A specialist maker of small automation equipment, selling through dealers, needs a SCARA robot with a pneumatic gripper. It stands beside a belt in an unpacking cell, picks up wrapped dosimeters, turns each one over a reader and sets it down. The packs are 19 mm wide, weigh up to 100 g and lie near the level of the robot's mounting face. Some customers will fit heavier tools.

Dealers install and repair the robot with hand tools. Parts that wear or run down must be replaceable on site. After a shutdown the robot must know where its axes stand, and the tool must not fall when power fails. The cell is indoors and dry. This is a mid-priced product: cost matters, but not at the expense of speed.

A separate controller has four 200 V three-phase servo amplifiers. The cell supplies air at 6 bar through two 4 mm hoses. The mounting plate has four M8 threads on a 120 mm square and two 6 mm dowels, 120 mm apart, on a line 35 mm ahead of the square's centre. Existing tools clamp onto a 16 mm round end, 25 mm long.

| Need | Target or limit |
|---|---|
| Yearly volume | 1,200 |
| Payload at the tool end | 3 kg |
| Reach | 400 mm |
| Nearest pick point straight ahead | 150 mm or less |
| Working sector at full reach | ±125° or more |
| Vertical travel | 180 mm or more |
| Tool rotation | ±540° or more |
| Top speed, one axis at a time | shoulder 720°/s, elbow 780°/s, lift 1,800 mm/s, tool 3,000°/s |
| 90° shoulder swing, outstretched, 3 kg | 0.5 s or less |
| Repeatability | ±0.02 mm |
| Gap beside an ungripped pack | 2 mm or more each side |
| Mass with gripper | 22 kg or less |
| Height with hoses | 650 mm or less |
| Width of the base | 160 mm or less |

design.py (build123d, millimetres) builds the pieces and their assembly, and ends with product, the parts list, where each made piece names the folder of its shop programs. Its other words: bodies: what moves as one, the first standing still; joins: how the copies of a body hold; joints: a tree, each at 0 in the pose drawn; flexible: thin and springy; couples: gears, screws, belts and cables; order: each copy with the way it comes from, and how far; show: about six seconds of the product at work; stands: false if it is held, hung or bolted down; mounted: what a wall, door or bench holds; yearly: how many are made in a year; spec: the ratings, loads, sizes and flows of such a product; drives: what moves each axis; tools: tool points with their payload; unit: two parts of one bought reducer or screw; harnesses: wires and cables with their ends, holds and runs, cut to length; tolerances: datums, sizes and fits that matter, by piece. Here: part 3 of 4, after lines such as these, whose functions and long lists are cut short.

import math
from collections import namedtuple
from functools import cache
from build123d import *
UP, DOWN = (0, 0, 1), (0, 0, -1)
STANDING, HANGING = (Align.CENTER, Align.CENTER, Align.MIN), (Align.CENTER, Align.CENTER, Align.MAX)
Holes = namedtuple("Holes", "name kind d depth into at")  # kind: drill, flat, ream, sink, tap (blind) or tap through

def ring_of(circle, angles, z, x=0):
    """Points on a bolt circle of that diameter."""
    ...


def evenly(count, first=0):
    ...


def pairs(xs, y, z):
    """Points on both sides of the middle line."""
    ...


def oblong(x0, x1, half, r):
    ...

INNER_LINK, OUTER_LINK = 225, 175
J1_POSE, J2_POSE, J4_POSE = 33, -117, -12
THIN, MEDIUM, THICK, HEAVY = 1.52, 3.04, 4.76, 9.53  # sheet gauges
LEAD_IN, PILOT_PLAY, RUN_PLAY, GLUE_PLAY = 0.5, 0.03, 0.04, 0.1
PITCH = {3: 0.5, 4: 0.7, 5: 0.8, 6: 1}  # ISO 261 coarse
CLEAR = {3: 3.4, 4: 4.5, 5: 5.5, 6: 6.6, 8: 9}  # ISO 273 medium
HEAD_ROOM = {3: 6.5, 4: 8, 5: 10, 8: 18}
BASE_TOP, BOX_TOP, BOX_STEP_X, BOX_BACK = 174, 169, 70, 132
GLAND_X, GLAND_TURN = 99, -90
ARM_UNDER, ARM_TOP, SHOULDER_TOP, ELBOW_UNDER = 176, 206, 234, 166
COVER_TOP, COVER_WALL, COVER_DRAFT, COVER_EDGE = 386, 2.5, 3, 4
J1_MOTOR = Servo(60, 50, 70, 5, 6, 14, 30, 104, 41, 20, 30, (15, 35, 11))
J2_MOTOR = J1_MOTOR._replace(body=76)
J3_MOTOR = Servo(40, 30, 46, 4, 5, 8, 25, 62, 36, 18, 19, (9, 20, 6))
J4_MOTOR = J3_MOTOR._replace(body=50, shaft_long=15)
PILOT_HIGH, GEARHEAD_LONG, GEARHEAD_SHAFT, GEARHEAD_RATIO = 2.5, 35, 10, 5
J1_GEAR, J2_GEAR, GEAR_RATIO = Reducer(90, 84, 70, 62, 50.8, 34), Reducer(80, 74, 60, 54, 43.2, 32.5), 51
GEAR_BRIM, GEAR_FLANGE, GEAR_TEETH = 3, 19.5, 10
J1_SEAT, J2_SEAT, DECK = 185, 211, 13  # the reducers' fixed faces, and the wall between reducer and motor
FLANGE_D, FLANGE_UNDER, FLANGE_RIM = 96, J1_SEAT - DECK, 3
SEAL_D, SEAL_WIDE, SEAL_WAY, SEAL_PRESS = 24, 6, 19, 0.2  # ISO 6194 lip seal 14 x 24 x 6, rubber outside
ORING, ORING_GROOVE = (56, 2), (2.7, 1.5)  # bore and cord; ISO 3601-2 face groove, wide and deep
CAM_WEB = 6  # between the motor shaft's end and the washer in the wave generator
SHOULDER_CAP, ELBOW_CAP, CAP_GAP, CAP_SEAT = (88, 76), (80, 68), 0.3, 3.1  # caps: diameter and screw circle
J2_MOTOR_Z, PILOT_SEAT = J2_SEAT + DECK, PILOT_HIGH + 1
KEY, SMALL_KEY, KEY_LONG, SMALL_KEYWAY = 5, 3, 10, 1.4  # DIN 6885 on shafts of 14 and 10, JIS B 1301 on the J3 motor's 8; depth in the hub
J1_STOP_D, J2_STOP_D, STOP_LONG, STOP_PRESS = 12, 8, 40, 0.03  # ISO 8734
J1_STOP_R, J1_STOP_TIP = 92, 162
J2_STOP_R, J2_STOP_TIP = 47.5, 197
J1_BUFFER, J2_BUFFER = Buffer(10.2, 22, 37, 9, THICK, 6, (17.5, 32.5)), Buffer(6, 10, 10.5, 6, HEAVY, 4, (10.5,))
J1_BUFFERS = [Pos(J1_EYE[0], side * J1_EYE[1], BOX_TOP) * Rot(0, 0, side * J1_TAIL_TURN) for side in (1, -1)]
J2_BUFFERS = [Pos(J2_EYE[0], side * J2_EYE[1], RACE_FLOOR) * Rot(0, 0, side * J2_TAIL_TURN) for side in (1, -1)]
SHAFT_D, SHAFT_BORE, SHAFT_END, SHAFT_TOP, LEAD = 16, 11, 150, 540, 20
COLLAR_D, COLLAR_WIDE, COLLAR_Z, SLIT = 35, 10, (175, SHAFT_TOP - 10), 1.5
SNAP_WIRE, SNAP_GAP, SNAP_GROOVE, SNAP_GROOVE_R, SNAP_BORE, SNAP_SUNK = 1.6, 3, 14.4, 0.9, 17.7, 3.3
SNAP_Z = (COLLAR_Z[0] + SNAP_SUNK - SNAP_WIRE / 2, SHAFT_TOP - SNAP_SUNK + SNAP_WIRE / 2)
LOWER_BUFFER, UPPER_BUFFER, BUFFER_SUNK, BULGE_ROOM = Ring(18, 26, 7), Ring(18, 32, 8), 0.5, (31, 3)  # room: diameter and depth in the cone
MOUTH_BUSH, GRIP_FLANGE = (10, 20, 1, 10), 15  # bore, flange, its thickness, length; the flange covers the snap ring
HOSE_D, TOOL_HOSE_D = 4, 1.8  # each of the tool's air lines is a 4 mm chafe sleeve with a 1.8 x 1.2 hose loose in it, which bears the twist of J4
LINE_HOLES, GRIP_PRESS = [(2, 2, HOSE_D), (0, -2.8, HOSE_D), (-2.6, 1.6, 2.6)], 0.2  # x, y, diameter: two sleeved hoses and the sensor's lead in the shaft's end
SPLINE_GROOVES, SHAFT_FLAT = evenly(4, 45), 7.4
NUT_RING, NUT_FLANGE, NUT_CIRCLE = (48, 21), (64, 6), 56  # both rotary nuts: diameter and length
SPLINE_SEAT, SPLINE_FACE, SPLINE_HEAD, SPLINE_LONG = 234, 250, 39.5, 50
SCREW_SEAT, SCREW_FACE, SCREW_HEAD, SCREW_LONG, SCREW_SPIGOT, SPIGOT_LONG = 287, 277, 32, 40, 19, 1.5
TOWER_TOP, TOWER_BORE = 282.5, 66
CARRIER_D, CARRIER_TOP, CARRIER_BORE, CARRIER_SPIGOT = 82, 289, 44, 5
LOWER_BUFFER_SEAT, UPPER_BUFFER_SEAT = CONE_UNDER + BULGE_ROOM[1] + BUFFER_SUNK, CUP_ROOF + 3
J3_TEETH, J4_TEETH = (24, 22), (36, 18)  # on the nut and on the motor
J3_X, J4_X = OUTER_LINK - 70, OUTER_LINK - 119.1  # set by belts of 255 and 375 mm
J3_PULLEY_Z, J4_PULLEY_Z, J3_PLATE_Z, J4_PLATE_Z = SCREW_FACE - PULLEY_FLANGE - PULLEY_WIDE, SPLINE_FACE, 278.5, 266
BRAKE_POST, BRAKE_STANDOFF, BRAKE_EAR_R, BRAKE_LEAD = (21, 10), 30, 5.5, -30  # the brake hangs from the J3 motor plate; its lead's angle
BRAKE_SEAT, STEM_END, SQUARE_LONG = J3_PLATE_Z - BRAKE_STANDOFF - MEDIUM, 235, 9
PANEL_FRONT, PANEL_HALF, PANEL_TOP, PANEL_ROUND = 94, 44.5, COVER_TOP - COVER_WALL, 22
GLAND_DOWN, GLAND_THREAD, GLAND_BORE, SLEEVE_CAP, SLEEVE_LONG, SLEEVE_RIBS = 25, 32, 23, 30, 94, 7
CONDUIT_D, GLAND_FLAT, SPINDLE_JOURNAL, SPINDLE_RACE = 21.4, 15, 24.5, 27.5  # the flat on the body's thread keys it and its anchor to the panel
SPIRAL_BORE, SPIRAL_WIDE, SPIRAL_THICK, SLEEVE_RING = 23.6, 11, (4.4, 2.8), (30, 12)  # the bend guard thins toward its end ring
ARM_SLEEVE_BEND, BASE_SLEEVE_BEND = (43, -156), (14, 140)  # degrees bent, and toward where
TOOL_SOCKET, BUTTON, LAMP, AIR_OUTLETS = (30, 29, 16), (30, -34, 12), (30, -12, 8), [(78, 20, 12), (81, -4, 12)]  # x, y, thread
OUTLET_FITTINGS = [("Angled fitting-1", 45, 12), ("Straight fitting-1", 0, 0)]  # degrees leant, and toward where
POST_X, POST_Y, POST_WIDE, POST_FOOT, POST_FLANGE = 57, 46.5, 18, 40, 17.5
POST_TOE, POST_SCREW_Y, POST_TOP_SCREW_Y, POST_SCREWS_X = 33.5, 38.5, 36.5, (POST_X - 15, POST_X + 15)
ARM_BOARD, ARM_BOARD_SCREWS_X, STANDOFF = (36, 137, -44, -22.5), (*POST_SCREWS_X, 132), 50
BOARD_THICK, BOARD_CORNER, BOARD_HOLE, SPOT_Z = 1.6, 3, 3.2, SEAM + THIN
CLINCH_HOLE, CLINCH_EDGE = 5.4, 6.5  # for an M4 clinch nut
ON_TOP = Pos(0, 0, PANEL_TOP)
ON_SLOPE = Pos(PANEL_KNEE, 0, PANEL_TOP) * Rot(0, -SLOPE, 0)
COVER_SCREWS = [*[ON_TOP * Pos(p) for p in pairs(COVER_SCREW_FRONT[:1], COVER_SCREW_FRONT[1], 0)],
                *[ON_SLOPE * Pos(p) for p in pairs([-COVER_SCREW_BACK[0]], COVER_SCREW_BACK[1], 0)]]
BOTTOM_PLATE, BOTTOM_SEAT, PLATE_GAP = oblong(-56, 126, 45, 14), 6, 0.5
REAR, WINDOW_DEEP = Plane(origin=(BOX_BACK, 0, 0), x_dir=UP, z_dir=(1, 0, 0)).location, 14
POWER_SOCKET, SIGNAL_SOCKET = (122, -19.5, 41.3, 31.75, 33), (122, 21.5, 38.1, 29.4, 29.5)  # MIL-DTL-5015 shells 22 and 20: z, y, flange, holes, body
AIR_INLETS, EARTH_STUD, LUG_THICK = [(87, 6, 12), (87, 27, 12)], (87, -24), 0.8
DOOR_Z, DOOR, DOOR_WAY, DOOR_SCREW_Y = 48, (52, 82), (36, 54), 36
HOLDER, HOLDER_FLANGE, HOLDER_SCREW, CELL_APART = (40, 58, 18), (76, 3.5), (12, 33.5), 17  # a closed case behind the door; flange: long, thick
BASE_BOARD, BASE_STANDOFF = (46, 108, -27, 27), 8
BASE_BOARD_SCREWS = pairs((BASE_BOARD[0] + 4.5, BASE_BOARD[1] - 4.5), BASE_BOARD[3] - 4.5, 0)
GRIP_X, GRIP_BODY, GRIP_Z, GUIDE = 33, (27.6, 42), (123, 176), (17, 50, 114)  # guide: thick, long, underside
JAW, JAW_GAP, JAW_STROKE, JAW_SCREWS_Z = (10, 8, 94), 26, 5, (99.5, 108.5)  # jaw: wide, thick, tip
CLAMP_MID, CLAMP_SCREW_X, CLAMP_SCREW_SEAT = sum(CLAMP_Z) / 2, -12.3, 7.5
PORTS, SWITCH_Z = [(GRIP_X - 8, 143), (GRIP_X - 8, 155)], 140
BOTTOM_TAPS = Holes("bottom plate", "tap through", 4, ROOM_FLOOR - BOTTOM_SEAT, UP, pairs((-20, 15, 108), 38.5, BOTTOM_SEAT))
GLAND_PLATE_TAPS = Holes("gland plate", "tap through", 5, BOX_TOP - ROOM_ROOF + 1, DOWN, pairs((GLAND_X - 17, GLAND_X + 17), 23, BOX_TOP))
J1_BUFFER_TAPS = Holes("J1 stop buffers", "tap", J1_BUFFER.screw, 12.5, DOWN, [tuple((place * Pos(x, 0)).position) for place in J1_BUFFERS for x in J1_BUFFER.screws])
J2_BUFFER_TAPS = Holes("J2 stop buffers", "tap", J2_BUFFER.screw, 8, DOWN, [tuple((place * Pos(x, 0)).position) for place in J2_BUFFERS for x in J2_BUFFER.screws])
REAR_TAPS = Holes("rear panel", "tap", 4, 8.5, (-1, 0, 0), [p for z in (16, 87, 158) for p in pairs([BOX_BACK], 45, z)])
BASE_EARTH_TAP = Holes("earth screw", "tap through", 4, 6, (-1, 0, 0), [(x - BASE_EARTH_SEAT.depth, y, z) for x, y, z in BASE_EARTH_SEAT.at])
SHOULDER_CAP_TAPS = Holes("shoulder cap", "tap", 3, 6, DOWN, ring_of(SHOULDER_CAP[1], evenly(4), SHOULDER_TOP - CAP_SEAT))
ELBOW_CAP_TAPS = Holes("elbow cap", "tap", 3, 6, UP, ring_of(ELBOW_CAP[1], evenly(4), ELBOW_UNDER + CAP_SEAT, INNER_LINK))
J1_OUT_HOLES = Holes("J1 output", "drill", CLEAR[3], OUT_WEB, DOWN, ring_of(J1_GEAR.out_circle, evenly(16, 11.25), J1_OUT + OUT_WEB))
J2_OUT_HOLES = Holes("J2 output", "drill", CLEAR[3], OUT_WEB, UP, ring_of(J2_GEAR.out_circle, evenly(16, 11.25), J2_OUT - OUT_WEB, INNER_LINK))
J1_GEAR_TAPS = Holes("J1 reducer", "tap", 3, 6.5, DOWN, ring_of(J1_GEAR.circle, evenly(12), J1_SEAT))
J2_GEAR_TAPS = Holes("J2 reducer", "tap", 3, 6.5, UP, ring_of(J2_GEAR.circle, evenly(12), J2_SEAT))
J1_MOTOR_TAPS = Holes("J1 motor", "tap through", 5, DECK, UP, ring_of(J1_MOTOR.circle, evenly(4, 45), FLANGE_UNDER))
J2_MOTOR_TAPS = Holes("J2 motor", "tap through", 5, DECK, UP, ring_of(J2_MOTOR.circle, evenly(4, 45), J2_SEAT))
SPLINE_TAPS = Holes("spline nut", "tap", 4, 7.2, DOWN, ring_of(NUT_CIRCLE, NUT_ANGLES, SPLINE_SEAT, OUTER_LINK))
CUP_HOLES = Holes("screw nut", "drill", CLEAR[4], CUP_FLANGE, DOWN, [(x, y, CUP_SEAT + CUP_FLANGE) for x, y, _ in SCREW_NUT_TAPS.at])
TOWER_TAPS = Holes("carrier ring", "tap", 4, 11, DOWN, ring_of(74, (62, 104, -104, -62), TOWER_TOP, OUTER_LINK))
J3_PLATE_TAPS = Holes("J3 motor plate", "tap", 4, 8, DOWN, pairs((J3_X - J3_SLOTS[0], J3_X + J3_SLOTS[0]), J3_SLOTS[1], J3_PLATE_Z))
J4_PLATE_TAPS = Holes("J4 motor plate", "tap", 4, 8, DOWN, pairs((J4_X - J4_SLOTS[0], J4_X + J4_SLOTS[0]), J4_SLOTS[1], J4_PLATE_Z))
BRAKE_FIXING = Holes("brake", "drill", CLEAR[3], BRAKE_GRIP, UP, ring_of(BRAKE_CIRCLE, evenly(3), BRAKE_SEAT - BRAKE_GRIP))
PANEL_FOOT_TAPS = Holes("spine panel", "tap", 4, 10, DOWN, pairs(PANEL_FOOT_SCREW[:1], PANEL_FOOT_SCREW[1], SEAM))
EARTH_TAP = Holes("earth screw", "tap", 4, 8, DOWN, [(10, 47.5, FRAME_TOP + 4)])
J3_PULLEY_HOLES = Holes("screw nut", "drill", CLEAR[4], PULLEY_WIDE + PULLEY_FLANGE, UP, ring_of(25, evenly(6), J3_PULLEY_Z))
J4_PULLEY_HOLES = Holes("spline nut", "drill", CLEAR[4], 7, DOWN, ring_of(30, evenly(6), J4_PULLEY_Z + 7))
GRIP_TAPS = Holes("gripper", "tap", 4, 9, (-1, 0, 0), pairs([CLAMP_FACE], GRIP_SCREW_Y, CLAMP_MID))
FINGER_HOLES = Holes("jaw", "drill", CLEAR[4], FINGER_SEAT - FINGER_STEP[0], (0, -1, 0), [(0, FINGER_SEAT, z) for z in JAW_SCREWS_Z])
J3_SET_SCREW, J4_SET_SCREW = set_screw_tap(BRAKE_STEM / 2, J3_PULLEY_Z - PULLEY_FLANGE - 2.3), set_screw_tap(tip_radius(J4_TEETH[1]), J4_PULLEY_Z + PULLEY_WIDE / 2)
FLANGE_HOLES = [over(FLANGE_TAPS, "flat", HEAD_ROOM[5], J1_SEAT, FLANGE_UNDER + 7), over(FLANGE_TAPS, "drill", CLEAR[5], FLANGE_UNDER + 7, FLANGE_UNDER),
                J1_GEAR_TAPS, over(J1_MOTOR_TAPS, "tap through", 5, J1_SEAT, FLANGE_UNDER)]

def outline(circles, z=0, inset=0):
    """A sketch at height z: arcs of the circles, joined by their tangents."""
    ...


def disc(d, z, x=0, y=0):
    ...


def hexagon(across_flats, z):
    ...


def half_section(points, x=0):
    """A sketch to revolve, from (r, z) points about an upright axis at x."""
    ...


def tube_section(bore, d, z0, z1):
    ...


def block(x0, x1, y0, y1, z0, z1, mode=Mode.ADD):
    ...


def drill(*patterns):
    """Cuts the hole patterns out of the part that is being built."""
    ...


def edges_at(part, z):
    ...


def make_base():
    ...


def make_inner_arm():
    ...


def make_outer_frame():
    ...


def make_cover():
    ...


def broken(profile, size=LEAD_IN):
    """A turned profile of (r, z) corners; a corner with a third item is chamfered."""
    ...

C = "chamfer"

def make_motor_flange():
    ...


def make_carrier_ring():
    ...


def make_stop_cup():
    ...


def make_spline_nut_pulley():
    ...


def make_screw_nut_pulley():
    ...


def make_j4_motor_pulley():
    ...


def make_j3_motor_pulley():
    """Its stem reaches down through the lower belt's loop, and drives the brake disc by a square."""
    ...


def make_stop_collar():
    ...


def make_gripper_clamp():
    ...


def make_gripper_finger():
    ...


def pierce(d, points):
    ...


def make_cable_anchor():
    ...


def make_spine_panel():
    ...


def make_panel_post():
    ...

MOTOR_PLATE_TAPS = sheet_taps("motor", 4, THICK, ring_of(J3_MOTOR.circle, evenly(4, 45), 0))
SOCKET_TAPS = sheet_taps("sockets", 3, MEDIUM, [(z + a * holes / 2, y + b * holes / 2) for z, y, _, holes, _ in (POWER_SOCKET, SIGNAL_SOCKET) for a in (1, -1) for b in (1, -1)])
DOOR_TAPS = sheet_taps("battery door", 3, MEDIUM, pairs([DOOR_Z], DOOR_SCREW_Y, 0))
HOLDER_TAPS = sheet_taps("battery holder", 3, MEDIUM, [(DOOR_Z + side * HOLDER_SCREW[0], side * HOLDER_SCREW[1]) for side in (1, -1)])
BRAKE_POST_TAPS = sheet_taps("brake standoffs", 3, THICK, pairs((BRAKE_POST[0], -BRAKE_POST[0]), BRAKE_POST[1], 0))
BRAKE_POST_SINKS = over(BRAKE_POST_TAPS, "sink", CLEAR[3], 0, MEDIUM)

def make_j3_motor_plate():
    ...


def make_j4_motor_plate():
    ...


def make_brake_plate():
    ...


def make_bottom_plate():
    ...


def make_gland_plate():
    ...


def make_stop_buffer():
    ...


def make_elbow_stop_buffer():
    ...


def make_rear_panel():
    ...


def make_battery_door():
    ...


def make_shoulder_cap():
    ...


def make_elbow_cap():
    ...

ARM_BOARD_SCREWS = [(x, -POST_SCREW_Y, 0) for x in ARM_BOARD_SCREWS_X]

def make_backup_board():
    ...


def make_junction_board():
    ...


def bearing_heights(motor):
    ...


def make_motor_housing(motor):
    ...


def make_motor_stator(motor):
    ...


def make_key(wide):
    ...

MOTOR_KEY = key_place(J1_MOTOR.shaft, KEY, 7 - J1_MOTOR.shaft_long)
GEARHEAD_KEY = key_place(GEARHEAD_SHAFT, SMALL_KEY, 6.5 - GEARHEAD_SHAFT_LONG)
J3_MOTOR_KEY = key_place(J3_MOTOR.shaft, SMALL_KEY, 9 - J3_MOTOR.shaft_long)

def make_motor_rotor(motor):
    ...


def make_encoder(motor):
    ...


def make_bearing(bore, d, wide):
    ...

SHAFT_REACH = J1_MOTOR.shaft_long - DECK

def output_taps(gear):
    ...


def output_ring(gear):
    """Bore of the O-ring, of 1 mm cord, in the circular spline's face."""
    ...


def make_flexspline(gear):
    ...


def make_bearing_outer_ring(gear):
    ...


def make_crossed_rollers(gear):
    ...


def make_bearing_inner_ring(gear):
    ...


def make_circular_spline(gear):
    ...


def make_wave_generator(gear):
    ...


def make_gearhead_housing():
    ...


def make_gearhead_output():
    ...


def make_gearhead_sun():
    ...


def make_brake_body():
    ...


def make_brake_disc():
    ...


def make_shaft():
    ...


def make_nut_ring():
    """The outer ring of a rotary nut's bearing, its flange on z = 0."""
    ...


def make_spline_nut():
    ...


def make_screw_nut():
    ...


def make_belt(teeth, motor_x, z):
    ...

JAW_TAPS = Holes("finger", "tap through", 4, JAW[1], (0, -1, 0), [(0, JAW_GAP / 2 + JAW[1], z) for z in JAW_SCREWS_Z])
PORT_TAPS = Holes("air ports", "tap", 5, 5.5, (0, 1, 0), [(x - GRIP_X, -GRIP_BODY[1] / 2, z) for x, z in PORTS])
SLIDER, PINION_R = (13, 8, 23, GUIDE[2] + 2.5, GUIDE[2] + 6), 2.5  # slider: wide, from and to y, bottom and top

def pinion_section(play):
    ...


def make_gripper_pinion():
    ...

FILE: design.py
def make_gripper_body():
    wide, _, end, bottom, top = SLIDER
    with BuildPart() as body:  # piston and air passages are left out
        extrude(outline(oblong(-GRIP_BODY[0] / 2, GRIP_BODY[0] / 2, GRIP_BODY[1] / 2, 1), GRIP_Z[0]), GRIP_Z[1] - GRIP_Z[0])
        block(-GUIDE[0] / 2, GUIDE[0] / 2, -GUIDE[1] / 2, GUIDE[1] / 2, GUIDE[2], GRIP_Z[0])
        block(-wide / 2 - RUN_PLAY, wide / 2 + RUN_PLAY, -end, end, bottom - RUN_PLAY, top + RUN_PLAY, Mode.SUBTRACT)
        block(-JAW[0] / 2 - 0.2, JAW[0] / 2 + 0.2, -end, end, GUIDE[2], bottom, Mode.SUBTRACT)
        block(-2, 2, -GRIP_BODY[1] / 2, 4 - GRIP_BODY[1] / 2, SWITCH_Z, GRIP_Z[1], Mode.SUBTRACT)  # switch groove
        revolve(pinion_section(RUN_PLAY / 2), Axis.Z, mode=Mode.SUBTRACT)
        drill(PORT_TAPS, Holes("clamp", "drill", CLEAR[4], GRIP_BODY[0], (1, 0, 0), [(x - GRIP_X, y, z) for x, y, z in GRIP_TAPS.at]))
    return body.part


@cache
def make_gripper_jaw():
    wide, start, end, bottom, top = SLIDER
    with BuildPart() as jaw:
        block(-wide / 2, wide / 2, start, end, bottom, top)
        block(PINION_R + RUN_PLAY, wide / 2, -1, start, bottom, top)  # its rack passes the pinion
        block(-wide / 2, -PINION_R, start, 2 * JAW_STROKE + 1, bottom, top, Mode.SUBTRACT)
        block(-JAW[0] / 2, JAW[0] / 2, JAW_GAP / 2, JAW_GAP / 2 + JAW[1], JAW[2], bottom)
        drill(JAW_TAPS)
    return jaw.part


def make_gripper_switch():
    with BuildPart() as switch:
        block(-2, 2, -GRIP_BODY[1] / 2, 4 - GRIP_BODY[1] / 2, SWITCH_Z, SWITCH_Z + 22)
        block(-2, 2, -GRIP_BODY[1] / 2 - 16, -GRIP_BODY[1] / 2, SWITCH_Z + 14, SWITCH_Z + 22)
    return switch.part


ELBOWS, ELBOW_DOWN, SWITCH_OUT = [("Elbow fitting-1", 12), ("Long elbow fitting-1", 22)], 15, 14  # how far each stands out from the gripper


@cache
def make_elbow_fitting(out):
    """Its thread points to -z, and its mouth to -y."""
    with BuildPart() as fitting:
        extrude(disc(5, 0), -4)
        extrude(hexagon(8, 0), 5)
        extrude(disc(8, 5), out - 5)
        with Locations(Pos(0, 5, out) * Rot(90, 0, 0)):
            Cylinder(4.5, ELBOW_DOWN + 5, align=STANDING)
        extrude(disc(2.4, -4), out + 4, mode=Mode.SUBTRACT)
        with Locations(Pos(0, 2, out) * Rot(90, 0, 0)):
            Cylinder(TOOL_HOSE_D / 2, ELBOW_DOWN + 2, align=STANDING, mode=Mode.SUBTRACT)
    return fitting.part


# Panel fittings: z = 0 is the panel's outer face.
GLAND_HEX, GLAND_TAIL, GLAND_NOSE = 3.5, 12, (28, 16)
BULKHEAD, OUTLET_HIGH, FITTING_NECK, FITTING_NOSE = (-15, 12), 5.5, 7.5, 10
TOOL_SOCKET_TAIL, TOOL_PLUG_Z, TOOL_PLUG_NOSE = -12, 8, (15, 33)
BUTTON_TAIL, LAMP_TAIL, SOCKET_TAIL, SOCKET_FLANGE = -18, -16, -14, 3


def spindle_races(play):
    """The outside of a gland's spindle within its body, from bottom to top."""
    low, high = SPINDLE_JOURNAL / 2 + play, SPINDLE_RACE / 2 + play
    rows = [[(low, z - 1.5 - play), (high, z - 0.5 - play), (high, z + 0.5 + play), (low, z + 1.5 + play)] for z in (2.5 - GLAND_TAIL, GLAND_HEX - 2.5)]
    return [(low, -GLAND_TAIL), *rows[0], *rows[1], (low, GLAND_HEX + 1)]


@cache
def make_gland_body():
    with BuildPart() as body:
        extrude(hexagon(36, 0), GLAND_HEX)
        extrude(disc(38, 0), GLAND_HEX, mode=Mode.INTERSECT)
        extrude(disc(GLAND_THREAD, 0), -GLAND_TAIL)
        block(-GLAND_THREAD, -GLAND_FLAT, -GLAND_THREAD, GLAND_THREAD, -GLAND_TAIL, 0, Mode.SUBTRACT)
        revolve(half_section([(0, -GLAND_TAIL), *spindle_races(RUN_PLAY / 2), (0, GLAND_HEX + 1)]), Axis.Z, mode=Mode.SUBTRACT)
    return body.part


@cache
def make_gland_spindle():
    bore, nose, top = CONDUIT_D / 2, GLAND_NOSE[0] / 2, GLAND_NOSE[1]
    with BuildPart() as spindle:  # each row of balls is drawn as a ridge
        revolve(half_section(broken([(bore, -GLAND_TAIL, C), *spindle_races(0), (nose, GLAND_HEX + 1), (nose, top), (bore, top, C)])), Axis.Z)
    return spindle.part


def along_sleeve(bend, way):
    """The place so far along the flexible part of a sleeve, which bends toward +x."""
    radius = SLEEVE_LONG / math.radians(bend)
    return Pos(radius, 0, SLEEVE_CAP) * Rot(0, math.degrees(way / radius), 0) * Pos(-radius, 0, 0)


def make_ribbed_sleeve(bend):
    """The gland's cap nut with its bend guard, as the conduit bends it: an open right-hand spiral that ends in a closed ring."""
    sections = []
    for angle in range(0, 360 * SLEEVE_RIBS + 1, 45):
        share = angle / 360 / SLEEVE_RIBS
        thick = SPIRAL_THICK[0] + (SPIRAL_THICK[1] - SPIRAL_THICK[0]) * share
        with BuildSketch(Plane.XZ) as section:
            with Locations(((SPIRAL_BORE + thick) / 2, 0)):
                Ellipse(thick / 2, SPIRAL_WIDE / 2)
        sections.append(along_sleeve(bend, share * SLEEVE_LONG - SLEEVE_RING[1] / 2) * Rot(0, 0, angle) * section.sketch)
    with BuildPart() as sleeve:
        revolve(half_section([(0, GLAND_HEX + 1), (17.8, GLAND_HEX + 1), (17.8, 18), (16.5, 20), (16.5, SLEEVE_CAP), (0, SLEEVE_CAP)]), Axis.Z)
        extrude(hexagon(33.4, 0), SLEEVE_CAP, mode=Mode.INTERSECT)
        extrude(disc(GLAND_BORE, 0), SLEEVE_CAP, mode=Mode.SUBTRACT)
        extrude(disc(GLAND_NOSE[0], 0), GLAND_NOSE[1], mode=Mode.SUBTRACT)
        loft(sections)
        extrude(along_sleeve(bend, SLEEVE_LONG) * (disc(SLEEVE_RING[0], 0) - disc(GLAND_BORE, 0)), -SLEEVE_RING[1])
    return sleeve.part


@cache
def make_panel_nut(thread, across_flats, high):
    with BuildPart() as nut:
        extrude(hexagon(across_flats, 0), -high)
        extrude(disc(thread, 0), -high, mode=Mode.SUBTRACT)
    return nut.part


@cache
def make_air_bulkhead():
    with BuildPart() as union:
        revolve(half_section([(2, BULKHEAD[0]), (5, BULKHEAD[0]), (5, -11), (6, -11), (6, 0), (5.2, 0), (5.2, 9), (3.5, 9), (3.5, 10.5), (4.8, 10.5), (4.8, BULKHEAD[1]), (2, BULKHEAD[1])]), Axis.Z)
        extrude(hexagon(14, 0) - disc(4, 0), 4)
    return union.part


@cache
def make_air_outlet():
    with BuildPart() as outlet:
        revolve(half_section([(2, BULKHEAD[0]), (5, BULKHEAD[0]), (5, -11), (6, -11), (6, 0), (2, 0)]), Axis.Z)
        extrude(hexagon(14, 0) - disc(5, 0), OUTLET_HIGH)
    return outlet.part

def fitting_mouth(angle):
    """Where the hose leaves a fitting whose nose leans toward +x."""
    return Pos(0, 0, FITTING_NECK) * Rot(0, angle, 0) * Pos(0, 0, FITTING_NOSE)


def make_outlet_fitting(angle):
    """Its thread points to -z."""
    with BuildPart() as fitting:
        extrude(disc(5, 0), -4)
        extrude(hexagon(8, 0), 3)
        extrude(disc(6, 0), FITTING_NECK)
        with Locations((0, 0, FITTING_NECK)):
            Sphere(3.7)
        with Locations(fitting_mouth(angle)):
            Cylinder(3.3, FITTING_NOSE, align=HANGING)
            Cylinder(TOOL_HOSE_D / 2, FITTING_NOSE, align=HANGING, mode=Mode.SUBTRACT)
        extrude(disc(2.4, -4), FITTING_NECK + 5, mode=Mode.SUBTRACT)
    return fitting.part


def make_tool_socket():
    with BuildPart() as receptacle:
        revolve(half_section([(0, TOOL_SOCKET_TAIL), (8, TOOL_SOCKET_TAIL), (8, 0), (11.5, 0), (11.5, 4.5), (9, 5), (9, TOOL_PLUG_Z), (8, TOOL_PLUG_Z), (8, 16), (0, 16)]), Axis.Z)
    return receptacle.part


def make_tool_plug():
    with BuildPart() as plug:
        revolve(half_section([(8, TOOL_PLUG_Z), (10.5, TOOL_PLUG_Z), (10.5, 17), (9, 17), (9, 19), (10.5, 19), (10.5, 28), (9.3, 28.5), (9.3, 43), (8.3, 44), (0, 44), (0, 18), (8, 18)]), Axis.Z)
        extrude(disc(24, 19) - hexagon(19, 19), 10, mode=Mode.SUBTRACT)  # spanner flats
        with PolarLocations(10.7, 18):  # knurled coupling ring
            Cylinder(0.6, 17, align=STANDING, mode=Mode.SUBTRACT)
        with Locations(Pos(0, 0, TOOL_PLUG_NOSE[1]) * Rot(0, 90, 0)):
            Cylinder(6, TOOL_PLUG_NOSE[0], align=STANDING)
    return plug.part


def make_release_button():
    with BuildPart() as button:
        revolve(half_section([(0, BUTTON_TAIL), (5, BUTTON_TAIL), (5, -10), (6, -10), (6, 0), (7, 0), (7, 3), (6, 3), (6, 8), (4.5, 8), (4.5, 11), (0, 11.5)]), Axis.Z)
    return button.part


def make_lamp():
    with BuildPart() as lamp:
        revolve(half_section([(0, LAMP_TAIL), (4, LAMP_TAIL), (4, 0), (5.5, 0), (5.5, 2), (3.5, 2), (3.5, 6), (0, 6)]), Axis.Z)
        fillet(edges_at(lamp, 6), 2.5)
    return lamp.part


def contacts(size, z):
    return [(0, 0, z), *ring_of(size[-1] / 3, evenly(6), z), *ring_of(size[-1] / 1.5, evenly(12 if size == POWER_SOCKET else 10, 15), z)]


def make_box_socket(size):
    _, _, flange, holes, d = size
    with BuildPart() as receptacle:
        with BuildSketch():
            RectangleRounded(flange, flange, 4)
            with GridLocations(holes, holes, 2, 2):
                Circle(CLEAR[3] / 2, mode=Mode.SUBTRACT)
        extrude(amount=SOCKET_FLANGE)
        revolve(half_section([(0, SOCKET_TAIL), (d / 2, SOCKET_TAIL), (d / 2, 0), (d / 2 + 1, 0), (d / 2 + 1, 21), (d / 2 - 2, 21), (d / 2 - 2, 6), (0, 6)]), Axis.Z)
        with Locations(*contacts(size, 6)):
            Cylinder(0.8, 10, align=STANDING)
        block(d / 2 - 3.2, d / 2 - 1, -1, 1, 6, 20)  # key
    return receptacle.part


CELL_D, CELL_LONG, CELL_Z, HOLDER_MOUTH = 14.3, 50.3, 9, 6


def make_battery_holder():
    """Open only toward the door, so that no finger gets past the cells into the base; z = 0 is the rear panel's inner face."""
    with BuildPart() as holder:
        with BuildSketch():
            RectangleRounded(HOLDER[0], HOLDER_FLANGE[0], 3)
            pierce(CLEAR[3], [(z - DOOR_Z, -y) for z, y, _ in HOLDER_TAPS.at])
            pierce(HEAD_ROOM[3], pairs([0], DOOR_SCREW_Y, 0))  # clears the tips of the door's screws
        extrude(amount=HOLDER_FLANGE[1])
        Box(*HOLDER, align=STANDING)
        Box(DOOR_WAY[0], CELL_LONG, HOLDER_MOUTH, align=STANDING, mode=Mode.SUBTRACT)
        Box(DOOR_WAY[0], CELL_LONG / 2, CELL_Z + CELL_D / 4, align=STANDING, mode=Mode.SUBTRACT)
        with Locations(*[Pos(side * CELL_APART / 2, 0, CELL_Z) * Rot(90, 0, 0) for side in (1, -1)]):
            Cylinder(CELL_D / 2, CELL_LONG, mode=Mode.SUBTRACT)
    return holder.part


@cache
def make_cell():
    with BuildPart() as cell:
        extrude(disc(CELL_D, 0), CELL_LONG - 1.2)
        chamfer(cell.edges().filter_by(GeomType.CIRCLE), 0.4)
        extrude(disc(5.1, 0), CELL_LONG)
    return cell.part


# ================================================================ Standard parts
CAP_HEAD, BUTTON_HEAD = {3: (5.5, 2.5), 4: (7, 3), 5: (8.5, 4)}, {3: (5.7, 1.65, 2), 4: (7.6, 2.2, 2.5)}
SUNK_HEAD, SUNK_BELOW = {3: (6.72, 2), 4: (8.96, 2.5), 5: (11.2, 3), 6: (13.44, 4)}, 0.05
WASHER = {4: (4.3, 9, 0.8), 5: (5.3, 10, 1)}
STANDOFF_STUD, STANDOFF_BORE = {STANDOFF: 6, BRAKE_STANDOFF: 4.5, BASE_STANDOFF: 4}, 6
LOCK_WASHER, EARTH_NUT = (4.3, 8, 0.5), (4, 7, 3.2)  # DIN 6798 A and ISO 4032


def shank(d, long):
    return [(0, -long), (0.38 * d, -long), (d / 2, 0.12 * d - long)]


def socket_screw(profile, key, deep):
    with BuildPart() as screw:
        revolve(half_section(profile), Axis.Z)
        extrude(hexagon(key, profile[-1][1]), -deep, mode=Mode.SUBTRACT)
    return screw.part


@cache
def make_cap_screw(d, long):
    head, key = CAP_HEAD[d]
    return socket_screw([*shank(d, long), (d / 2, 0), (head / 2, 0), (head / 2, 0.9 * d), (0.45 * head, d), (0, d)], key, 0.55 * d)


@cache
def make_button_screw(d, long):
    head, high, key = BUTTON_HEAD[d]
    return socket_screw([*shank(d, long), (d / 2, 0), (head / 2, 0), (head / 2, 0.15 * high), (0.455 * head, 0.4 * high), (0.22 * head, high), (0, high)], key, 0.6 * high)


@cache
def make_countersunk_screw(d, long):
    head, key = SUNK_HEAD[d]
    return socket_screw([*shank(d, long), (d / 2, (d - head) / 2), (head / 2, 0), (0, 0)], key, 0.4 * d)


@cache
def make_set_screw(long):
    return socket_screw([*shank(4, long), (2, 0), (0, 0)], 2, 2)


@cache
def make_washer(d):
    with BuildPart() as washer:
        revolve(tube_section(*WASHER[d][:2], 0, WASHER[d][2]), Axis.Z)
    return washer.part


@cache
def make_lock_washer():
    with BuildPart() as washer:  # drawn flat, without its teeth
        revolve(tube_section(*LOCK_WASHER[:2], 0, LOCK_WASHER[2]), Axis.Z)
    return washer.part


def make_earth_nut():
    d, flats, high = EARTH_NUT
    with BuildPart() as nut:
        revolve(half_section(broken([(d / 2, 0), (flats / 2 + 0.6, 0, C), (flats / 2 + 0.6, high, C), (d / 2, high)])), Axis.Z)
        extrude(hexagon(flats, 0), high, mode=Mode.INTERSECT)
    return nut.part


@cache
def make_clinch_nut():
    with BuildPart() as nut:
        revolve(half_section([(2, -0.9), (CLINCH_HOLE / 2, -0.9), (CLINCH_HOLE / 2, 0), (3.95, 0), (3.95, 2), (2, 2)]), Axis.Z)
    return nut.part


@cache
def make_standoff(long):
    with BuildPart() as standoff:
        extrude(hexagon(5.5, 0), long)
        extrude(disc(3, 0), -STANDOFF_STUD[long])
        extrude(disc(3, long), -STANDOFF_BORE, mode=Mode.SUBTRACT)
    return standoff.part


@cache
def make_stop_pin(d):
    with BuildPart() as pin:
        Cylinder(d / 2, STOP_LONG, align=STANDING)
        chamfer(pin.edges().filter_by(GeomType.CIRCLE), 0.8)
    return pin.part


def make_buffer_ring(size):
    with BuildPart() as ring:
        revolve(tube_section(size.bore, size.d, 0, size.high), Axis.Z)
    return ring.part


@cache
def make_snap_ring():
    with BuildPart() as ring:
        Torus((SNAP_GROOVE + SNAP_WIRE) / 2, SNAP_WIRE / 2)
        block(0, SHAFT_D, -SNAP_GAP / 2, SNAP_GAP / 2, -SNAP_WIRE, SNAP_WIRE, Mode.SUBTRACT)
    return ring.part


@cache
def make_mouth_bush():
    """Keeps the tool's lines off the edge of the shaft's bore; z = 0 is the shaft's end."""
    bore, flange, thick, long = MOUTH_BUSH
    with BuildPart() as bush:
        revolve(tube_section(bore, flange, 0, thick), Axis.Z)
        fillet(min(edges_at(bush, thick), key=lambda e: e.length), thick - 0.2)
        revolve(tube_section(bore, SHAFT_BORE - RUN_PLAY, -long, 0), Axis.Z)
    return bush.part


def make_line_grip():
    """Squeezed by the shaft's bore, it grips the tool's three lines, so that neither twist nor pull reaches the gripper."""
    thick, long = MOUTH_BUSH[2:]
    with BuildPart() as grip:
        extrude(disc(GRIP_FLANGE, 0), -thick)
        extrude(disc(SHAFT_BORE + GRIP_PRESS, 0), long)
        chamfer(edges_at(grip, long), LEAD_IN)
        for x, y, d in LINE_HOLES:
            extrude(disc(d, -thick, x, y), thick + long, mode=Mode.SUBTRACT)
    return grip.part


@cache
def make_o_ring(bore, cord):
    with BuildPart() as ring:
        Torus((bore + cord) / 2, cord / 2)
    return ring.part


@cache
def make_shaft_seal():
    shaft, r = J1_MOTOR.shaft / 2, (SEAL_D + SEAL_PRESS) / 2
    with BuildPart() as seal:
        revolve(half_section([(shaft + 0.5, -SEAL_WIDE), (r, -SEAL_WIDE), (r, 0), (r - 1.2, 0), (r - 1.2, -4.5), (shaft + 2, -4.5), (shaft + 2, -1), (shaft, -1), (shaft, -2)]), Axis.Z)
    return seal.part


# ================================================================ Where things stand
def heads(frame, holes, grip=0):
    """A place for the screw in each hole, its head so far outside the hole's mouth."""
    return [frame * Plane(origin=at, z_dir=-Vector(holes.into)).location * Pos(0, 0, grip) for at in holes.at]


FLIP = Rot(180, 0, 0)
BASE = Location()
INNER = Rot(0, 0, 180 + J1_POSE)
OUTER = INNER * Pos(INNER_LINK, 0, 0) * Rot(0, 0, J2_POSE)
QUILL = OUTER * Pos(OUTER_LINK, 0, 0)
SHAFT = QUILL * Rot(0, 0, J4_POSE)
GRIPPER = SHAFT * Pos(GRIP_X, 0, 0)
JAWS = [GRIPPER, GRIPPER * Rot(0, 0, 180)]
J1_UNIT, J2_UNIT = Pos(0, 0, J1_SEAT), OUTER * Pos(0, 0, J2_SEAT) * FLIP
J1_OUTPUT, J2_OUTPUT = INNER * Pos(0, 0, J1_SEAT), INNER * Pos(INNER_LINK, 0, J2_SEAT) * FLIP
M1, M2 = Pos(0, 0, FLANGE_UNDER) * Rot(0, 0, 90) * FLIP, OUTER * Pos(0, 0, J2_MOTOR_Z)
GEARHEAD = OUTER * Pos(J4_X, 0, J4_PLATE_Z + THICK)
M3, M4 = OUTER * Pos(J3_X, 0, J3_PLATE_Z + THICK), GEARHEAD * Pos(0, 0, GEARHEAD_LONG)
CAMS = [J1_UNIT * Rot(0, 0, 90), J2_UNIT]
POSTS = [OUTER * Pos(POST_X, 0, 0) * Rot(0, 0, turn) for turn in (0, 180)]
TOP = OUTER * ON_TOP
BASE_GLAND, ARM_GLAND = Pos(GLAND_X, 0, BOX_TOP + THICK), OUTER * ON_SLOPE * Pos(-GLAND_DOWN, 0, 0)
BASE_SLEEVE, ARM_SLEEVE = BASE_GLAND * Rot(0, 0, BASE_SLEEVE_BEND[1]), ARM_GLAND * Rot(0, 0, ARM_SLEEVE_BEND[1])
GLANDS = [BASE_GLAND * Rot(0, 0, GLAND_TURN), ARM_GLAND * Rot(0, 0, 180)]
ANCHORS = [gland * Pos(0, 0, -panel) for gland, panel in zip(GLANDS, (THICK, THIN))]
BACK = REAR * Pos(0, 0, MEDIUM)
DOOR_PLACE, HOLDER_PLACE = BACK * Pos(DOOR_Z, 0, 0), REAR * Pos(DOOR_Z, 0, 0) * FLIP
TOOL_PLUG = TOP * Pos(TOOL_SOCKET[:2]) * Rot(0, 0, 45)
BULKHEADS = [*[BACK * Pos(p[:2]) for p in AIR_INLETS], *[TOP * Pos(p[:2]) for p in AIR_OUTLETS]]
FITTINGS = [outlet * Pos(0, 0, OUTLET_HIGH) * Rot(0, 0, turn) for outlet, (_, _, turn) in zip(BULKHEADS[2:], OUTLET_FITTINGS)]
EARTHS = [*heads(BASE, BASE_EARTH_TAP), *heads(OUTER, EARTH_TAP), REAR * Pos(EARTH_STUD) * FLIP]
BRAKE = OUTER * Pos(J3_X, 0, 0)
BASE_BOARD_Z, ARM_BOARD_Z = BOTTOM_SEAT + BASE_STANDOFF, SPOT_Z + STANDOFF

if __name__ == "__main__":
    slotted = [*heads(OUTER, J3_PLATE_TAPS, THICK), *heads(OUTER, J4_PLATE_TAPS, THICK)]
    on_lug = Pos(0, 0, LUG_THICK + LOCK_WASHER[2])
    pinch = Pos(CLAMP_SCREW_X, CLAMP_SCREW_SEAT, 0) * Rot(-90, 0, 0)
    collars = [SHAFT * Rot(0, 0, 180) * p for p in (Pos(0, 0, COLLAR_Z[0] + COLLAR_WIDE) * FLIP, Pos(0, 0, COLLAR_Z[1]))]
    assembly = Compound(children=[
        BASE * make_base(),  # Base-1
        Pos(0, 0, BOTTOM_SEAT - MEDIUM) * make_bottom_plate(),  # Bottom plate-1
        *[p * make_button_screw(4, 10) for p in heads(BASE, BOTTOM_TAPS, MEDIUM)],  # Bottom plate screw
        *[Pos(x, y, BOTTOM_SEAT) * make_standoff(BASE_STANDOFF) for x, y, _ in BASE_BOARD_SCREWS],  # Short standoff
        Pos(0, 0, BASE_BOARD_Z) * make_backup_board(),  # Backup board-1
        *[Pos(x, y, BASE_BOARD_Z + BOARD_THICK) * make_button_screw(3, 6) for x, y, _ in BASE_BOARD_SCREWS],  # Backup board screw
        Pos(0, 0, BOX_TOP) * make_gland_plate(),  # Gland plate-1
        *[p * make_countersunk_screw(5, 16) for p in heads(BASE, GLAND_PLATE_TAPS, THICK - SUNK_BELOW)],  # Gland plate screw
        REAR * make_rear_panel(),  # Rear panel-1
        *[p * make_button_screw(4, 10) for p in heads(BASE, REAR_TAPS, MEDIUM)],  # Rear panel screw
        BACK * Pos(POWER_SOCKET[:2]) * make_box_socket(POWER_SOCKET),  # Power socket-1
        BACK * Pos(SIGNAL_SOCKET[:2]) * make_box_socket(SIGNAL_SOCKET),  # Signal socket-1
        *[p * make_button_screw(3, 6) for p in heads(REAR, SOCKET_TAPS, SOCKET_FLANGE)],  # Socket screw
        *[p * make_air_bulkhead() for p in BULKHEADS[:2]],  # Air bulkhead
        *[p * make_air_outlet() for p in BULKHEADS[2:]],  # Air outlet
        FITTINGS[0] * make_outlet_fitting(OUTLET_FITTINGS[0][1]),  # Angled fitting-1
        FITTINGS[1] * make_outlet_fitting(OUTLET_FITTINGS[1][1]),  # Straight fitting-1
        *[p * Pos(0, 0, -t) * make_panel_nut(12, 14, 3) for p, t in zip(BULKHEADS, (MEDIUM, MEDIUM, THIN, THIN))],  # Bulkhead nut
        *[p * Pos(0, 0, LUG_THICK) * make_lock_washer() for p in EARTHS],  # Earth washer
        *[p * on_lug * make_button_screw(4, 6) for p in EARTHS[:2]],  # Earth screw
        BACK * Pos(EARTH_STUD) * make_button_screw(4, 8),  # Earth stud-1
        EARTHS[2] * on_lug * make_earth_nut(),  # Earth nut-1
        DOOR_PLACE * make_battery_door(),  # Battery door-1
        *[p * make_button_screw(3, 6) for p in heads(REAR, DOOR_TAPS, MEDIUM)],  # Battery door screw
        HOLDER_PLACE * make_battery_holder(),  # Battery holder-1
        *[REAR * Pos(z, y, -HOLDER_FLANGE[1]) * FLIP * make_button_screw(3, 6) for z, y, _ in HOLDER_TAPS.at],  # Holder screw
        *[HOLDER_PLACE * Pos(side * CELL_APART / 2, side * CELL_LONG / 2, CELL_Z) * Rot(side * 90, 0, 0) * make_cell() for side in (1, -1)],  # Backup cell

        BASE * make_motor_flange(),  # Motor flange-1
        *[p * make_cap_screw(5, 16) for p in heads(BASE, FLANGE_HOLES[1])],  # Motor flange screw
        M1 * make_motor_housing(J1_MOTOR),  # J1 motor housing-1
        M1 * make_motor_stator(J1_MOTOR),  # J1 motor stator-1
        M1 * make_motor_rotor(J1_MOTOR),  # J1 motor rotor-1
        M1 * make_encoder(J1_MOTOR),  # J1 encoder-1
        *[M1 * Pos(0, 0, z) * make_bearing(*J1_MOTOR.bearing) for z in bearing_heights(J1_MOTOR)],  # J1 motor bearing
        *[p * make_cap_screw(5, 16) for p in heads(BASE, J1_MOTOR_TAPS, J1_MOTOR.flange)],  # J1 motor screw
        J1_UNIT * make_flexspline(J1_GEAR),  # J1 flexspline-1
        J1_UNIT * make_bearing_outer_ring(J1_GEAR),  # J1 bearing outer ring-1
        J1_OUTPUT * make_crossed_rollers(J1_GEAR),  # J1 crossed rollers-1
        J1_OUTPUT * make_bearing_inner_ring(J1_GEAR),  # J1 bearing inner ring-1
        J1_OUTPUT * make_circular_spline(J1_GEAR),  # J1 circular spline-1
        CAMS[0] * make_wave_generator(J1_GEAR),  # J1 wave generator-1
        J1_OUTPUT * Pos(0, 0, J1_GEAR.long - 0.3) * make_o_ring(output_ring(J1_GEAR), 1),  # J1 output O-ring-1
        *[p * make_cap_screw(3, 25) for p in heads(BASE, J1_GEAR_TAPS, GEAR_FLANGE)],  # J1 reducer screw
        *[p * make_cap_screw(3, 12) for p in heads(INNER, J1_OUT_HOLES)],  # J1 output screw
        *[p * make_shaft_seal() for p in (J1_UNIT, J2_UNIT)],  # Shaft seal
        *[p * Pos(0, 0, -0.6) * make_o_ring(*ORING) for p in (J1_UNIT, J2_UNIT)],  # Flexspline O-ring
        *[p * MOTOR_KEY * make_key(KEY) for p in (M1, M2)],  # Motor key
        *[p * Pos(0, 0, SHAFT_REACH + CAM_WEB) * make_washer(5) for p in CAMS],  # Wave generator washer
        *[p * Pos(0, 0, SHAFT_REACH + CAM_WEB + WASHER[5][2]) * make_cap_screw(5, 16) for p in CAMS],  # Wave generator screw

        INNER * make_inner_arm(),  # Inner arm-1
        INNER * Pos(0, 0, SHOULDER_TOP - CAP_SEAT) * make_shoulder_cap(),  # Shoulder cap-1
        INNER * Pos(INNER_LINK, 0, ELBOW_UNDER + CAP_SEAT) * FLIP * make_elbow_cap(),  # Elbow cap-1
        *[p * make_countersunk_screw(3, 8) for taps in (SHOULDER_CAP_TAPS, ELBOW_CAP_TAPS) for p in heads(INNER, taps, 3)],  # Joint cap screw
        INNER * Pos(J1_STOP_R, 0, J1_STOP_TIP) * make_stop_pin(J1_STOP_D),  # Stop pin-1
        OUTER * Pos(J2_STOP_R, 0, J2_STOP_TIP) * make_stop_pin(J2_STOP_D),  # Elbow stop pin-1
        *[p * make_stop_buffer() for p in J1_BUFFERS],  # Stop buffer
        *[p * make_countersunk_screw(J1_BUFFER.screw, 16) for p in heads(BASE, J1_BUFFER_TAPS, J1_BUFFER.thick - SUNK_BELOW)],  # Stop buffer screw
        *[INNER * p * make_elbow_stop_buffer() for p in J2_BUFFERS],  # Elbow stop buffer
        *[p * make_countersunk_screw(J2_BUFFER.screw, 16) for p in heads(INNER, J2_BUFFER_TAPS, J2_BUFFER.thick - SUNK_BELOW)],  # Elbow buffer screw

        OUTER * make_outer_frame(),  # Outer frame-1
        M2 * make_motor_housing(J2_MOTOR),  # J2 motor housing-1
        M2 * make_motor_stator(J2_MOTOR),  # J2 motor stator-1
        M2 * make_motor_rotor(J2_MOTOR),  # J2 motor rotor-1
        M2 * make_encoder(J2_MOTOR),  # J2 encoder-1
        *[M2 * Pos(0, 0, z) * make_bearing(*J2_MOTOR.bearing) for z in bearing_heights(J2_MOTOR)],  # J2 motor bearing
        *[M2 * Pos(x, y, J2_MOTOR.flange) * make_cap_screw(5, 16) for x, y, _ in J2_MOTOR_TAPS.at],  # J2 motor screw
        J2_UNIT * make_flexspline(J2_GEAR),  # J2 flexspline-1
        J2_UNIT * make_bearing_outer_ring(J2_GEAR),  # J2 bearing outer ring-1
        J2_OUTPUT * make_crossed_rollers(J2_GEAR),  # J2 crossed rollers-1
        J2_OUTPUT * make_bearing_inner_ring(J2_GEAR),  # J2 bearing inner ring-1
        J2_OUTPUT * make_circular_spline(J2_GEAR),  # J2 circular spline-1
        CAMS[1] * make_wave_generator(J2_GEAR),  # J2 wave generator-1
        J2_OUTPUT * Pos(0, 0, J2_GEAR.long - 0.3) * make_o_ring(output_ring(J2_GEAR), 1),  # J2 output O-ring-1
        *[p * make_cap_screw(3, 25) for p in heads(OUTER, J2_GEAR_TAPS, GEAR_FLANGE)],  # J2 reducer screw
        *[p * make_cap_screw(3, 12) for p in heads(INNER, J2_OUT_HOLES)],  # J2 output screw

        QUILL * Pos(0, 0, SPLINE_SEAT + NUT_FLANGE[1]) * Rot(0, 0, 30) * FLIP * make_nut_ring(),  # Spline nut bearing ring-1
        SHAFT * make_spline_nut(),  # Spline nut-1
        *[p * make_cap_screw(4, 12) for p in heads(OUTER, SPLINE_TAPS, NUT_FLANGE[1])],  # Spline ring screw
        SHAFT * make_spline_nut_pulley(),  # Spline nut pulley-1
        *[p * make_cap_screw(4, 12) for p in heads(SHAFT, J4_PULLEY_HOLES)],  # J4 pulley screw
        OUTER * make_belt(J4_TEETH, J4_X, J4_PULLEY_Z),  # J4 belt-1
        OUTER * Pos(J4_X, 0, 0) * make_j4_motor_pulley(),  # J4 motor pulley-1
        GEARHEAD * GEARHEAD_KEY * make_key(SMALL_KEY),  # Gearhead key-1
        OUTER * Pos(J4_X, 0, J4_PLATE_Z) * make_j4_motor_plate(),  # J4 motor plate-1
        GEARHEAD * make_gearhead_housing(),  # Gearhead housing-1
        GEARHEAD * make_gearhead_output(),  # Gearhead output-1
        GEARHEAD * make_gearhead_sun(),  # Gearhead sun-1
        M4 * make_motor_housing(J4_MOTOR),  # J4 motor housing-1
        M4 * make_motor_stator(J4_MOTOR),  # J4 motor stator-1
        M4 * make_motor_rotor(J4_MOTOR),  # J4 motor rotor-1
        M4 * make_encoder(J4_MOTOR),  # J4 encoder-1
        *[M4 * Pos(0, 0, z) * make_bearing(*J4_MOTOR.bearing) for z in bearing_heights(J4_MOTOR)],  # J4 motor bearing
        *[M4 * Pos(x, y, J4_MOTOR.flange) * make_cap_screw(4, 45) for x, y, _ in MOTOR_PLATE_TAPS.at],  # J4 motor screw

        QUILL * make_carrier_ring(),  # Carrier ring-1
        *[p * make_cap_screw(4, 16) for p in heads(OUTER, TOWER_TAPS, CARRIER_TOP - TOWER_TOP)],  # Carrier screw
        QUILL * Pos(0, 0, SCREW_SEAT) * Rot(0, 0, 30) * make_nut_ring(),  # Screw nut bearing ring-1
        QUILL * make_screw_nut(),  # Ball screw nut-1
        *[p * make_cap_screw(4, 16) for p in heads(QUILL, CUP_HOLES)],  # Nut ring screw
        QUILL * make_stop_cup(),  # Stop cup-1
        QUILL * make_screw_nut_pulley(),  # Screw nut pulley-1
        *[p * make_button_screw(4, 20) for p in heads(QUILL, J3_PULLEY_HOLES)],  # J3 pulley screw
        OUTER * make_belt(J3_TEETH, J3_X, J3_PULLEY_Z),  # J3 belt-1
        OUTER * Pos(J3_X, 0, 0) * make_j3_motor_pulley(),  # J3 motor pulley-1
        M3 * J3_MOTOR_KEY * make_key(SMALL_KEY),  # J3 motor key-1
        OUTER * Pos(J3_X, 0, J3_PLATE_Z) * make_j3_motor_plate(),  # J3 motor plate-1
        M3 * make_motor_housing(J3_MOTOR),  # J3 motor housing-1
        M3 * make_motor_stator(J3_MOTOR),  # J3 motor stator-1
        M3 * make_motor_rotor(J3_MOTOR),  # J3 motor rotor-1
        M3 * make_encoder(J3_MOTOR),  # J3 encoder-1
        *[M3 * Pos(0, 0, z) * make_bearing(*J3_MOTOR.bearing) for z in bearing_heights(J3_MOTOR)],  # J3 motor bearing
        *[M3 * Pos(x, y, J3_MOTOR.flange) * make_cap_screw(4, 10) for x, y, _ in MOTOR_PLATE_TAPS.at],  # J3 motor screw
        BRAKE * make_brake_body(),  # J3 brake-1
        BRAKE * make_brake_disc(),  # J3 brake disc-1
        BRAKE * Pos(0, 0, BRAKE_SEAT) * make_brake_plate(),  # Brake plate-1
        *[p * make_cap_screw(3, 12) for p in heads(BRAKE, BRAKE_FIXING)],  # Brake screw
        *[BRAKE * Pos(x, y, J3_PLATE_Z) * FLIP * make_standoff(BRAKE_STANDOFF) for x, y, _ in BRAKE_POST_TAPS.at],  # Brake standoff
        *[p * make_countersunk_screw(3, 8) for p in heads(BRAKE * Pos(0, 0, BRAKE_SEAT), BRAKE_POST_SINKS, 3 - MEDIUM)],  # Brake plate screw
        *[p * make_washer(4) for p in slotted],  # Slot washer
        *[p * Pos(0, 0, WASHER[4][2]) * make_cap_screw(4, 12) for p in slotted],  # Slot screw
        OUTER * Pos(J3_X - J3_MOTOR.shaft / 2 - 6, 0, J3_SET_SCREW.at[0][2]) * Rot(0, -90, 0) * make_set_screw(6),  # Set screw-1
        OUTER * Pos(J4_X - GEARHEAD_SHAFT / 2 - 6, 0, J4_SET_SCREW.at[0][2]) * Rot(0, -90, 0) * make_set_screw(6),  # Set screw-2
        SHAFT * Pos(0, SHAFT_FLAT + 6, CLAMP_MID) * Rot(-90, 0, 0) * make_set_screw(6),  # Set screw-3
        SHAFT * make_shaft(),  # Screw spline shaft-1
        SHAFT * Pos(0, 0, SHAFT_TOP) * make_mouth_bush(),  # Mouth bush-1
        SHAFT * Pos(0, 0, SHAFT_END) * make_line_grip(),  # Line grip-1
        *[p * make_stop_collar() for p in collars],  # Stop collar
        *[SHAFT * Pos(0, 0, z) * make_snap_ring() for z in SNAP_Z],  # Snap ring
        QUILL * Pos(0, 0, LOWER_BUFFER_SEAT) * FLIP * make_buffer_ring(LOWER_BUFFER),  # Buffer ring-1
        QUILL * Pos(0, 0, UPPER_BUFFER_SEAT) * make_buffer_ring(UPPER_BUFFER),  # Upper buffer ring-1
        *[p * Pos(0, 0, COLLAR_WIDE / 2) * pinch * make_cap_screw(4, 16) for p in collars],  # Collar screw

        *[p * make_panel_post() for p in POSTS],  # Panel post
        *[OUTER * Pos(x, POST_SCREW_Y, SPOT_Z) * make_button_screw(3, 6) for x in POST_SCREWS_X],  # Post screw
        *[OUTER * Pos(x, y, SPOT_Z) * make_standoff(STANDOFF) for x, y, _ in ARM_BOARD_SCREWS],  # Long standoff
        OUTER * Pos(0, 0, ARM_BOARD_Z) * make_junction_board(),  # Junction board-1
        *[OUTER * Pos(x, y, ARM_BOARD_Z + BOARD_THICK) * make_button_screw(3, 6) for x, y, _ in ARM_BOARD_SCREWS],  # Junction board screw
        OUTER * make_spine_panel(),  # Spine panel-1
        *[OUTER * p * Pos(0, 0, -THIN) * FLIP * make_clinch_nut() for p in COVER_SCREWS],  # Clinch nut

        *[p * Pos(0, POST_TOP_SCREW_Y, PANEL_TOP - 2 * THIN) * FLIP * make_clinch_nut() for p in POSTS],  # Clinch nut
        *[p * make_button_screw(4, 8) for p in heads(OUTER, PANEL_FOOT_TAPS, THIN)],  # Spine panel screw
        *[p * Pos(0, POST_TOP_SCREW_Y, PANEL_TOP) * make_button_screw(4, 8) for p in POSTS],  # Spine panel screw
        TOP * Pos(TOOL_SOCKET[:2]) * make_tool_socket(),  # Tool socket-1
        TOP * Pos(*TOOL_SOCKET[:2], -THIN) * make_panel_nut(16, 19, 3),  # Tool socket nut-1
        TOOL_PLUG * make_tool_plug(),  # Tool plug-1
        TOP * Pos(BUTTON[:2]) * make_release_button(),  # Brake release button-1
        TOP * Pos(*BUTTON[:2], -THIN) * make_panel_nut(12, 14, 3),  # Bulkhead nut-5
        TOP * Pos(LAMP[:2]) * make_lamp(),  # Lamp-1
        TOP * Pos(*LAMP[:2], -THIN) * make_panel_nut(8, 11, 3),  # Lamp nut-1
        *[p * make_gland_body() for p in GLANDS],  # Conduit gland
        *[p * make_gland_spindle() for p in GLANDS],  # Gland spindle
        *[p * make_cable_anchor() for p in ANCHORS],  # Cable anchor
        *[p * Pos(0, 0, -THIN) * Rot(0, 0, 30) * make_panel_nut(GLAND_THREAD, 36, 5) for p in ANCHORS],  # Gland nut
        BASE_SLEEVE * make_ribbed_sleeve(BASE_SLEEVE_BEND[0]),  # Base ribbed sleeve-1
        ARM_SLEEVE * make_ribbed_sleeve(ARM_SLEEVE_BEND[0]),  # Arm ribbed sleeve-1
        OUTER * make_cover(),  # Cover-1
        *[OUTER * p * Pos(0, 0, COVER_WALL) * make_button_screw(4, 8) for p in COVER_SCREWS],  # Cover screw

        SHAFT * make_gripper_clamp(),  # Gripper clamp-1
        SHAFT * Pos(0, 0, CLAMP_MID) * pinch * make_cap_screw(4, 20),  # Clamp screw-1
        GRIPPER * make_gripper_body(),  # Gripper body-1
        *[p * make_gripper_jaw() for p in JAWS],  # Gripper jaw
        GRIPPER * make_gripper_pinion(),  # Gripper pinion-1
        *[p * make_cap_screw(4, 35) for p in heads(SHAFT, GRIP_TAPS, GRIP_BODY[0])],  # Gripper screw
        *[p * make_gripper_finger() for p in JAWS],  # Gripper finger
        *[p * make_cap_screw(4, 12) for jaw in JAWS for p in heads(jaw, FINGER_HOLES)],  # Finger screw
        GRIPPER * Pos(PORT_TAPS.at[0]) * Rot(90, 0, 0) * make_elbow_fitting(ELBOWS[0][1]),  # Elbow fitting-1
        GRIPPER * Pos(PORT_TAPS.at[1]) * Rot(90, 0, 0) * make_elbow_fitting(ELBOWS[1][1]),  # Long elbow fitting-1
        GRIPPER * make_gripper_switch(),  # Gripper switch-1
    ])


# ================================================================ The product
def copies(name, last=1, first=1):
    return [f"{name}-{k}" for k in range(first, last + 1)]


def one(*names):
    return [f"{name}-1" for name in names]


def at(frame, x=0, y=0, z=0):
    return [round(v, 3) for v in (frame * Pos(x, y, z)).position]


def way(frame, x=0, y=0, z=0):
    return [round(v, 6) for v in ((frame * Pos(x, y, z)).position - frame.position).normalized()]


def made(name, material, finish):
    return {name: {"folder": name.lower().replace(" ", "_"), "material": material, "finish": finish}}


def bought(what, grams, finish="steel", material="steel", threads=()):
    return {"bought": what, "grams": grams, "finish": finish, "material": material, "threads": list(threads)}


def thread(male, d, pitch, z0, z1):
    return {"male": male, "d": d, "pitch": pitch, "from": [0, 0, z0], "to": [0, 0, z1]}


def tapped(holes):
    return [{"male": False, "d": holes.d, "pitch": PITCH[holes.d], "from": list(p), "to": list(Vector(p) + Vector(holes.into) * holes.depth)} for p in holes.at]


def motor_pieces(axis, what, grams, threads=()):
    housing, stator, rotor, bearing, encoder = grams
    return {f"{axis} motor housing": bought(what, housing, "black paint", "aluminium"), f"{axis} motor stator": bought(what, stator, "copper"),
            f"{axis} motor rotor": bought(what, rotor, threads=threads), f"{axis} motor bearing": bought(what, bearing),
            f"{axis} encoder": bought(what, encoder, "#b3201a plastic", "PBT-GF30")}


def reducer_pieces(axis, gear, what, grams):
    names = ("flexspline", "bearing outer ring", "crossed rollers", "bearing inner ring", "wave generator", "circular spline")
    return {f"{axis} {name}": bought(what, g, threads=tapped(output_taps(gear)) if name == names[-1] else ()) for name, g in zip(names, grams)}


def motor_case(axis):
    return one(f"{axis} motor housing", f"{axis} motor stator", f"{axis} encoder") + copies(f"{axis} motor bearing", 2)


def motor(axis):
    return motor_case(axis) + one(f"{axis} motor rotor")


def reducer_output(axis):
    return one(f"{axis} crossed rollers", f"{axis} bearing inner ring", f"{axis} circular spline")


def put(names, side=UP, travel=40):
    return {"put": [names] if isinstance(names, str) else names, "from": list(side), "travel": travel}


def reducer_steps(axis, k, side):
    return [put(f"Motor key-{k}", way(CAMS[k - 1], x=1), 15), put(f"Flexspline O-ring-{k}", side),
            put(one(f"{axis} flexspline", f"{axis} bearing outer ring", f"{axis} wave generator") + reducer_output(axis), side, 60),
            put(copies(f"{axis} reducer screw", 12), side), put(f"Wave generator washer-{k}", side), put(f"Wave generator screw-{k}", side),
            put(f"{axis} output O-ring-1", side)]


def gland_steps(k):
    """The nut goes in sideways over the anchor's tongue, and is screwed onto the gland as that comes through."""
    place = ANCHORS[k - 1]
    return [put(f"Cable anchor-{k}", way(place, z=-1), 15), put(f"Gland nut-{k}", way(place, y=1), 50), put([f"Conduit gland-{k}", f"Gland spindle-{k}"], way(place, z=1))]


def collar_steps(k, side, screw_side):
    return [put(f"Stop collar-{k}", side, 50), put(f"Snap ring-{k}", side), put(f"Collar screw-{k}", screw_side)]


def fit(x, z, d):
    return {"at": [x, 0, z], "d": d, "size": "H7", "position": 0.05, "ra": 1.6}


def hinge(name, on, moves, frame, z, **more):
    return {"name": name, "type": "hinge", "on": on, "moves": moves, "at": at(frame, z=z), "axis": list(UP), **more}


YELLOW, BLACK = "#f2c80f", "#1c1c20"
# Both nuts are matched to their shaft. The spline nut comes on a keeper tube, which the shaft pushes out as it enters.
SCREW_UNIT = (f"ball screw-spline 16 x 20, matched set: hollow shaft {SHAFT_TOP - SHAFT_END} long, rotary ball screw nut and spline nut, each in its angular contact bearing; "
              "high-speed type with tangential ball return, dn 100000 (6000 rpm)")
GEARHEAD_UNIT = "planetary gearbox 40 mm, 5:1, 4.5 N m"
BRAKE_UNIT = "spring-applied brake 24 V 7 W, 0.62 N m, square drive"
SWIVEL_UNIT = "swivel gland M32 x 1.5 with a flat, sealed ball bearing, for conduit of 18 to 21 mm"
GRIPPER_UNIT = "pneumatic parallel gripper cylinder, bore 20, stroke 10, 6 bar, rack and pinion, with its 24 V piston sensor"
